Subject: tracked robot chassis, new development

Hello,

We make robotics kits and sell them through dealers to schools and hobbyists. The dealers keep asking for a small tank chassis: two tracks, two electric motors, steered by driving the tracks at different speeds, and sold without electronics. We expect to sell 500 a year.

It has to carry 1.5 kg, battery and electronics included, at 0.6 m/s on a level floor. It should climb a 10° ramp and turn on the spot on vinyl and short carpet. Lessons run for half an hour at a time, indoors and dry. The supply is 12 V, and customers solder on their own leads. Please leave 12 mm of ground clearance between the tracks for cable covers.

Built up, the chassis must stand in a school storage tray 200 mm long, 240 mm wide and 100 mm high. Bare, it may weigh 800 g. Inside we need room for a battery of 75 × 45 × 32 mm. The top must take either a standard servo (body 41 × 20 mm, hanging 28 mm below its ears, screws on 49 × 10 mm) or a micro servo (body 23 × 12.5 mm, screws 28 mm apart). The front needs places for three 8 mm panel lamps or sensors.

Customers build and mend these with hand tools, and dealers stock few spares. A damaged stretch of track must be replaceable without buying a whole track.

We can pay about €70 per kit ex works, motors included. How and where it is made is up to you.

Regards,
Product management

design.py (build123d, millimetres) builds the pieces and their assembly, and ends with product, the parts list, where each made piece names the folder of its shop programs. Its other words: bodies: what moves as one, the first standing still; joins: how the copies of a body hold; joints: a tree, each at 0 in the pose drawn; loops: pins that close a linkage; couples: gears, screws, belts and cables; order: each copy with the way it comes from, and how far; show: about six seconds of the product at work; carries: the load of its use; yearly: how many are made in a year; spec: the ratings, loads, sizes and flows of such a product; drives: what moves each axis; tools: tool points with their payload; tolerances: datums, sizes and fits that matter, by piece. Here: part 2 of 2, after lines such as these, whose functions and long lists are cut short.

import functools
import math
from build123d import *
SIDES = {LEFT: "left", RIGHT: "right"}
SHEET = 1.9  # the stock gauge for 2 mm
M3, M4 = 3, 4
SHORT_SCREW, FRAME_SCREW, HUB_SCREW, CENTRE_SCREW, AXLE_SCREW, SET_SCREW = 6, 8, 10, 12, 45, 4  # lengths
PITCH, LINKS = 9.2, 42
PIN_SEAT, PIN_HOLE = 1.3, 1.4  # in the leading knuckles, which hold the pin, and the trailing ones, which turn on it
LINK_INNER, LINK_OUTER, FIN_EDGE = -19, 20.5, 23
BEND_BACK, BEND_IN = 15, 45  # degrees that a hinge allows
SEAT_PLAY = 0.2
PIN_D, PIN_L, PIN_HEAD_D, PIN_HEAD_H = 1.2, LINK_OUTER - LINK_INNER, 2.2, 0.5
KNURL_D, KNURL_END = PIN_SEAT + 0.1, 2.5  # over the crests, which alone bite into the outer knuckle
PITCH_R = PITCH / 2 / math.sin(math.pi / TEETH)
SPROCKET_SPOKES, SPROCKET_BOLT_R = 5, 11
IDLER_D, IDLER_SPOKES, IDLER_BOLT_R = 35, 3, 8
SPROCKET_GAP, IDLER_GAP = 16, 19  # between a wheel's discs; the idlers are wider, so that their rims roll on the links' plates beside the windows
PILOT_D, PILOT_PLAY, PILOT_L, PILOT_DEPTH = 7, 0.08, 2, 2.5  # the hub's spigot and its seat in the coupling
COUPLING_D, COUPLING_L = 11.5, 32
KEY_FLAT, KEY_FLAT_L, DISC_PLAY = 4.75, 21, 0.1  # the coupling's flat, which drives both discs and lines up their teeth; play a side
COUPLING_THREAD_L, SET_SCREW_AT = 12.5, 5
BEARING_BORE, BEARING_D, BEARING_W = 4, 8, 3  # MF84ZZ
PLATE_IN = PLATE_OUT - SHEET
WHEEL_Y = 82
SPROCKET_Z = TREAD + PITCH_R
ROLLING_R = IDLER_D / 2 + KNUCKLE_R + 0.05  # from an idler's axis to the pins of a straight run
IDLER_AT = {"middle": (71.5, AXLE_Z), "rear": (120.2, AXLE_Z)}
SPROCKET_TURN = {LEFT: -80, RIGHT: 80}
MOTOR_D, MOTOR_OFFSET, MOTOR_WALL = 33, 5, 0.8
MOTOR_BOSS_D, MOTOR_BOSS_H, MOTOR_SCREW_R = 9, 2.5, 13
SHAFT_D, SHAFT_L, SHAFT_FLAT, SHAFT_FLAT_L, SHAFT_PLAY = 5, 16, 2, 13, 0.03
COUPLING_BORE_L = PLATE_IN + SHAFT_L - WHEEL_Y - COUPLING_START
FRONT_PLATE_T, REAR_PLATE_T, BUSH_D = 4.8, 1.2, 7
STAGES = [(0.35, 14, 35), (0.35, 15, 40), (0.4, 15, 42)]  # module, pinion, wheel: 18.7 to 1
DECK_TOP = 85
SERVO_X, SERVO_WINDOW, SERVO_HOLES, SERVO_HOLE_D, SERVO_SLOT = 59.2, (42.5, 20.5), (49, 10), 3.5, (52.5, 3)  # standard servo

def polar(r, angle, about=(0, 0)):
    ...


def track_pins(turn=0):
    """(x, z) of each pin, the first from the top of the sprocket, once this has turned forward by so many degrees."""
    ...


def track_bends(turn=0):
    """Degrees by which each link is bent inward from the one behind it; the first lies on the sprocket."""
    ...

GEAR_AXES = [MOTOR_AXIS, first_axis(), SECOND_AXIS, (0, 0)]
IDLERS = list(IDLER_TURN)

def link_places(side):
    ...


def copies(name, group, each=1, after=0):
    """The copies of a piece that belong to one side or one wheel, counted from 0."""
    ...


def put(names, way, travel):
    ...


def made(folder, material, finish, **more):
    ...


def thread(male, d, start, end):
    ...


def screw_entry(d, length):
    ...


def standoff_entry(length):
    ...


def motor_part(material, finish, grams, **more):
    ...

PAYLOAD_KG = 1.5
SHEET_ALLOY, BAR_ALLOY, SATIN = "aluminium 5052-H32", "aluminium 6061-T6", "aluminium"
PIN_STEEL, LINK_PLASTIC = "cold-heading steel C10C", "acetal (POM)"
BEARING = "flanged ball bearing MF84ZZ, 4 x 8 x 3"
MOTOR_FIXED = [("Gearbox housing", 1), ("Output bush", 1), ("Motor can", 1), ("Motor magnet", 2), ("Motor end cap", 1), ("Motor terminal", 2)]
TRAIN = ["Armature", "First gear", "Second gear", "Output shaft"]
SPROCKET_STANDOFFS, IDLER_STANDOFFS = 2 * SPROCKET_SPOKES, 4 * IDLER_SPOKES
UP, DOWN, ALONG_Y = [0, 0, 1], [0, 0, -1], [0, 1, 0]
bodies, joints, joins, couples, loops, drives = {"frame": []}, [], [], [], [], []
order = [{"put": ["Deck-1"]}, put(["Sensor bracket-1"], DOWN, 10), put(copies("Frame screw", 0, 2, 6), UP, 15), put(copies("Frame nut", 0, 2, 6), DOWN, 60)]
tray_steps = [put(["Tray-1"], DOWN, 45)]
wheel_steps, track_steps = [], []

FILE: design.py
for n, (side, hand) in enumerate(SIDES.items()):
    out, inward = [0, side, 0], [0, -side, 0]
    one = lambda name, each=1: copies(name, n, each)
    sprocket = f"{hand} sprocket"
    shafts = [f"{hand} armature", f"{hand} first gear", f"{hand} second gear", sprocket]
    for name, piece, (x, y) in zip(shafts, TRAIN, GEAR_AXES):
        bodies[name] = one(piece)
        joints.append({"name": name, "type": "hinge", "on": "frame", "moves": name, "at": [-side * x, side * PLATE_IN, SPROCKET_Z + y], "axis": ALONG_Y})
    for k, (_, pinion, wheel) in reversed(list(enumerate(STAGES))):
        couples.append({"follows": shafts[k], "drive": shafts[k + 1], "ratio": -wheel / pinion, "between": one(TRAIN[k]) + one(TRAIN[k + 1])})
    # The speed is that with no load; at the rated torque it is 250 rpm
    drives.append({"joint": sprocket, "by": one("Motor can") + one("Armature"), "rated": 0.1, "peak": 0.35, "speed": 2100, "brake": False})

    inner_disc, outer_disc = one("Sprocket disc", 2)
    posts, inner_screws, hub_screws = (one(name, SPROCKET_SPOKES) for name in ("Sprocket standoff", "Wheel screw", "Hub screw"))
    bodies[sprocket] += [inner_disc, outer_disc, *posts, *inner_screws, *hub_screws, *one("Sprocket hub"), *one("Coupling"), *one("Set screw"),
                         *one("Centre screw")]
    flat = polar(1, SPROCKET_TURN[side])
    order += [put([f"Side plate {hand}-1"], out, 30), put(one("Frame screw", 3), UP, 15), put(one("Frame nut", 3), DOWN, 70)]
    tray_steps += [put(copies("Frame screw", n, 2, 8), out, 15), put(copies("Frame nut", n, 2, 8), inward, 10)]
    # A sprocket is built on its coupling, whose flat lets each disc on in one position only; the hub screws are tightened with both discs
    # turned against the flat
    wheel_steps += [
        put([c for name, each in MOTOR_FIXED for c in one(name, each)] + [c for name in TRAIN for c in one(name)], inward, 20),
        put(one("Motor screw", 2), out, 15),
        {"group": sprocket, "steps": [{"put": one("Coupling")}, put([inner_disc], out, 30), put(posts, out, 10), put(inner_screws, inward, 15),
                                      put([outer_disc], out, 10), put(one("Sprocket hub"), out, 15), put(one("Centre screw"), out, 20),
                                      put(hub_screws, out, 20)]},
        put([f"@{sprocket}"], out, 30), put(one("Set screw"), [-side * flat[0], 0, flat[1]], 6)]

    # The track is a closed chain that runs endlessly, driven by whichever teeth are in it; no link is fast to the sprocket.
    links, pins = copies(f"Track link {hand}", 0, LINKS), one("Track pin", LINKS)
    chain = [f"{hand} track {k + 1}" for k in range(LINKS)]
    for name, behind, link, pin_copy, (x, z), bend in zip(chain, [sprocket, *chain], links, pins, track_pins(), track_bends()):
        bodies[name] = [link, pin_copy]
        joins.append([pin_copy, link, "press"])
        free = {"range": [0, SEAT_PLAY]} if behind == sprocket else {"range": [round(bend - BEND_IN, 1), round(bend + BEND_BACK, 1)], "limp": True}
        joints.append({"name": name, "type": "hinge", "on": behind, "moves": name, "at": [x, side * WHEEL_Y, z], "axis": ALONG_Y, **free})
    loops.append({"between": [chain[-1], chain[0]], "at": [0, side * WHEEL_Y, SPROCKET_Z + PITCH_R], "axis": ALONG_Y})
    # A track is pinned on the bench as a strip, wrapped round the wheels and closed with its last pin; then the rear axle is set and tightened.
    wrap = [k for k, (x, _) in enumerate(track_pins()) if x > IDLER_AT["rear"][0] - PITCH / 2][:-1]
    lay = lambda k: put([links[k]], list(link_places(side)[k].z_axis.direction), 15)
    track_steps += [*[lay(k) for k in range(wrap[0] - 1, wrap[-1] - LINKS, -1)],
                    {"group": f"{hand} track end", "steps": [{"put": [links[wrap[-1]]]}, *[lay(k) for k in wrap[-2::-1]]]},
                    put([f"@{hand} track end"], [1, 0, 0], 30), put(pins, out, PIN_L + 5)]

for n, (side, which) in enumerate(IDLERS):
    out, inward = [0, side, 0], [0, -side, 0]
    one = lambda name, each=1, after=0: copies(name, n, each, after)
    idler = f"{SIDES[side]} {which} idler"
    both_discs, outer_rings, inner_rings = (one(name, 2) for name in ("Idler disc", "Bearing outer ring", "Bearing inner ring"))
    posts, inner_screws = one("Idler standoff", IDLER_SPOKES), one("Wheel screw", IDLER_SPOKES, SPROCKET_STANDOFFS)
    outer_screws = one("Wheel screw", IDLER_SPOKES, SPROCKET_STANDOFFS + IDLER_STANDOFFS)
    bodies[idler] = [*both_discs, *outer_rings, *posts, *inner_screws, *outer_screws]
    x, z = IDLER_AT[which]
    joints.append({"name": idler, "type": "hinge", "on": "frame", "moves": idler, "at": [x, side * WHEEL_Y, z], "axis": ALONG_Y})
    # An idler is built on its axle screw, which carries the sleeve and lines up the two bearings before the inner disc is screwed fast
    wheel_steps += [
        {"group": idler, "steps": [{"put": both_discs[1:]}, put(posts, inward, 10), put(outer_screws, out, 15),
                                   put([outer_rings[1], inner_rings[1]], out, 10), put(one("Axle collar"), out, 10),
                                   put(one("Axle screw"), out, AXLE_SCREW + 5), put(one("Bearing sleeve"), inward, AXLE_SCREW),
                                   put(both_discs[:1], inward, 30), put([outer_rings[0], inner_rings[0]], inward, 30), put(inner_screws, inward, 15),
                                   put(one("Axle spacer"), inward, 30)]},
        put([f"@{idler}"], out, 30), put(one("Axle washer"), inward, 15), put(one("Axle nut"), inward, 15)]

order += [*tray_steps, *wheel_steps, *track_steps]


def running(hand, turn):
    """The joints of one side, with its sprocket turned forward by so many degrees."""
    pose = {f"{hand} sprocket": -turn, **{f"{hand} {which} idler": round(-turn * PITCH_R / ROLLING_R, 1) for which in IDLER_AT}}
    return pose | {f"{hand} track {k + 1}": round(drawn - now, 2) for k, (drawn, now) in enumerate(zip(track_bends(), track_bends(turn))) if k}


def driving(*stages, step=5, seconds=0.09):
    """From one (left, right) pair of sprocket angles to the next, in steps short enough for the links to follow their line."""
    moves, before = [], {}
    for start, end in zip(stages, stages[1:]):
        count = max(abs(b - a) for a, b in zip(start, end)) // step
        for k in range(1, count + 1):
            left, right = (a + (b - a) * k // count for a, b in zip(start, end))
            pose = running("left", left) | running("right", right)
            moves.append({"move": {name: value for name, value in pose.items() if value != before.get(name, 0)}, "seconds": seconds, "steady": True})
            before = pose
    return moves


# Supply: 9 to 12 V from the buyer's battery and two-channel H-bridge, 0.5 A a motor at rated load and 1.5 A stalled, to the two solder tags
# of each motor. The chassis is sold with bare tags: it has no board, switch, brake, encoder or wire.
product = {
    "name": "Tracked robot chassis",
    "yearly": 500,
    "pieces": {
        "Deck": made("deck", SHEET_ALLOY, SATIN),
        "Side plate left": made("side_plate_left", SHEET_ALLOY, SATIN),
        "Side plate right": made("side_plate_right", SHEET_ALLOY, SATIN),
        "Tray": made("tray", SHEET_ALLOY, SATIN),
        "Sensor bracket": made("sensor_bracket", SHEET_ALLOY, SATIN),
        "Sprocket disc": made("sprocket_disc", SHEET_ALLOY, SATIN),
        "Idler disc": made("idler_disc", SHEET_ALLOY, SATIN),
        "Sprocket hub": made("sprocket_hub", BAR_ALLOY, SATIN),
        "Coupling": made("coupling", BAR_ALLOY, SATIN,
                         threads=[thread(False, M4, [0, 0, COUPLING_L - PILOT_DEPTH], [0, 0, COUPLING_L - COUPLING_THREAD_L]),
                                  thread(False, M3, [COUPLING_D / 2, 0, SET_SCREW_AT], [SHAFT_D / 2, 0, SET_SCREW_AT])]),
        "Axle spacer": made("axle_spacer", BAR_ALLOY, SATIN),
        "Axle collar": made("axle_collar", BAR_ALLOY, SATIN),
        "Bearing sleeve": made("bearing_sleeve", BAR_ALLOY, "black anodised"),
        "Track link left": made("track_link_left", LINK_PLASTIC, "black plastic"),
        "Track link right": made("track_link_right", LINK_PLASTIC, "black plastic"),
        "Track pin": made("track_pin", PIN_STEEL, "blackened steel"),  # black passivated zinc
        "Gearbox housing": motor_part("steel", "steel", 24, threads=[thread(False, M3, [x, MOTOR_OFFSET, 0], [x, MOTOR_OFFSET, -FRONT_PLATE_T])
                                                                    for x in (-MOTOR_SCREW_R, MOTOR_SCREW_R)]),
        "Output bush": motor_part("bronze", "bronze", 1),
        "Output shaft": motor_part("steel", "steel", 8),
        "Second gear": motor_part("steel", "steel", 3),
        "First gear": motor_part("brass", "brass", 2),
        "Armature": motor_part("steel", "copper", 24),
        "Motor can": motor_part("steel", "zinc steel", 18),
        "Motor magnet": motor_part("ferrite", "dark grey paint", 8.5),
        "Motor end cap": motor_part("PA6", "black plastic", 2.6),
        "Motor terminal": motor_part("brass", "brass", 0.2),
        "Bearing outer ring": {"bought": BEARING, "material": "steel", "finish": "steel", "grams": 0.45},
        "Bearing inner ring": {"bought": BEARING, "material": "steel", "finish": "steel", "grams": 0.2},
        "Sprocket standoff": standoff_entry(SPROCKET_GAP),
        "Idler standoff": standoff_entry(IDLER_GAP),
        "Frame screw": screw_entry(M3, FRAME_SCREW),
        "Wheel screw": screw_entry(M3, SHORT_SCREW),
        "Motor screw": screw_entry(M3, SHORT_SCREW),
        "Hub screw": screw_entry(M3, HUB_SCREW),
        "Centre screw": screw_entry(M4, CENTRE_SCREW),
        "Axle screw": screw_entry(M4, AXLE_SCREW),
        "Set screw": {"bought": f"ISO4026 M3x{SET_SCREW}", "finish": "blackened steel"},
        "Frame nut": {"bought": "ISO4032 M3", "finish": "zinc steel"},
        "Axle nut": {"bought": "ISO4032 M4", "finish": "zinc steel"},
        "Axle washer": {"bought": "ISO7089 M4", "finish": "zinc steel"},
    },
    "bodies": bodies,
    "joins": joins,
    "joints": joints,
    "couples": couples,
    "loops": loops,
    "drives": drives,
    "order": order,
    "show": driving((0, 0), (160, 160), (80, 80), (160, 0)),
    "tolerances": {"Idler disc": {"general": "ISO 2768-mK", "datums": [[0, IDLER_D / 2 - 1, 0], [BEARING_D / 2, 0, SHEET / 2]],
                                  "features": [{"at": [BEARING_D / 2, 0, SHEET / 2], "size": "H7"}]},
                   "Coupling": {"general": "ISO 2768-mK", "datums": [[-KEY_FLAT, 0, COUPLING_L], [0, SHAFT_D / 2, COUPLING_BORE_L / 2]],
                                "features": [{"at": [0, SHAFT_D / 2, COUPLING_BORE_L / 2], "size": "H8"}]},
                   # The knurl's crests stand 0.04 to 0.16 over their seat
                   "Track pin": {"features": [{"at": [KNURL_D / 2, 0, -KNURL_END / 2], "size": [-0.025, 0.025]}]},
                   **{f"Track link {hand}": {"features": [{"at": [PIN_SEAT / 2, side * (LINK_OUTER - KNURL_END / 2), 0], "size": [-0.035, 0.035]}]}
                      for side, hand in SIDES.items()}},
    "tools": [{"on": "Deck-1", "at": [SERVO_X, SERVO_WINDOW[1], DECK_TOP], "payload_kg": PAYLOAD_KG}],
    "carries": [{"on": ["Deck-1"], "newtons": 9.81 * PAYLOAD_KG}],
    "spec": {"size": [173, 210, 83], "grams": 630, "volts": 12},
}
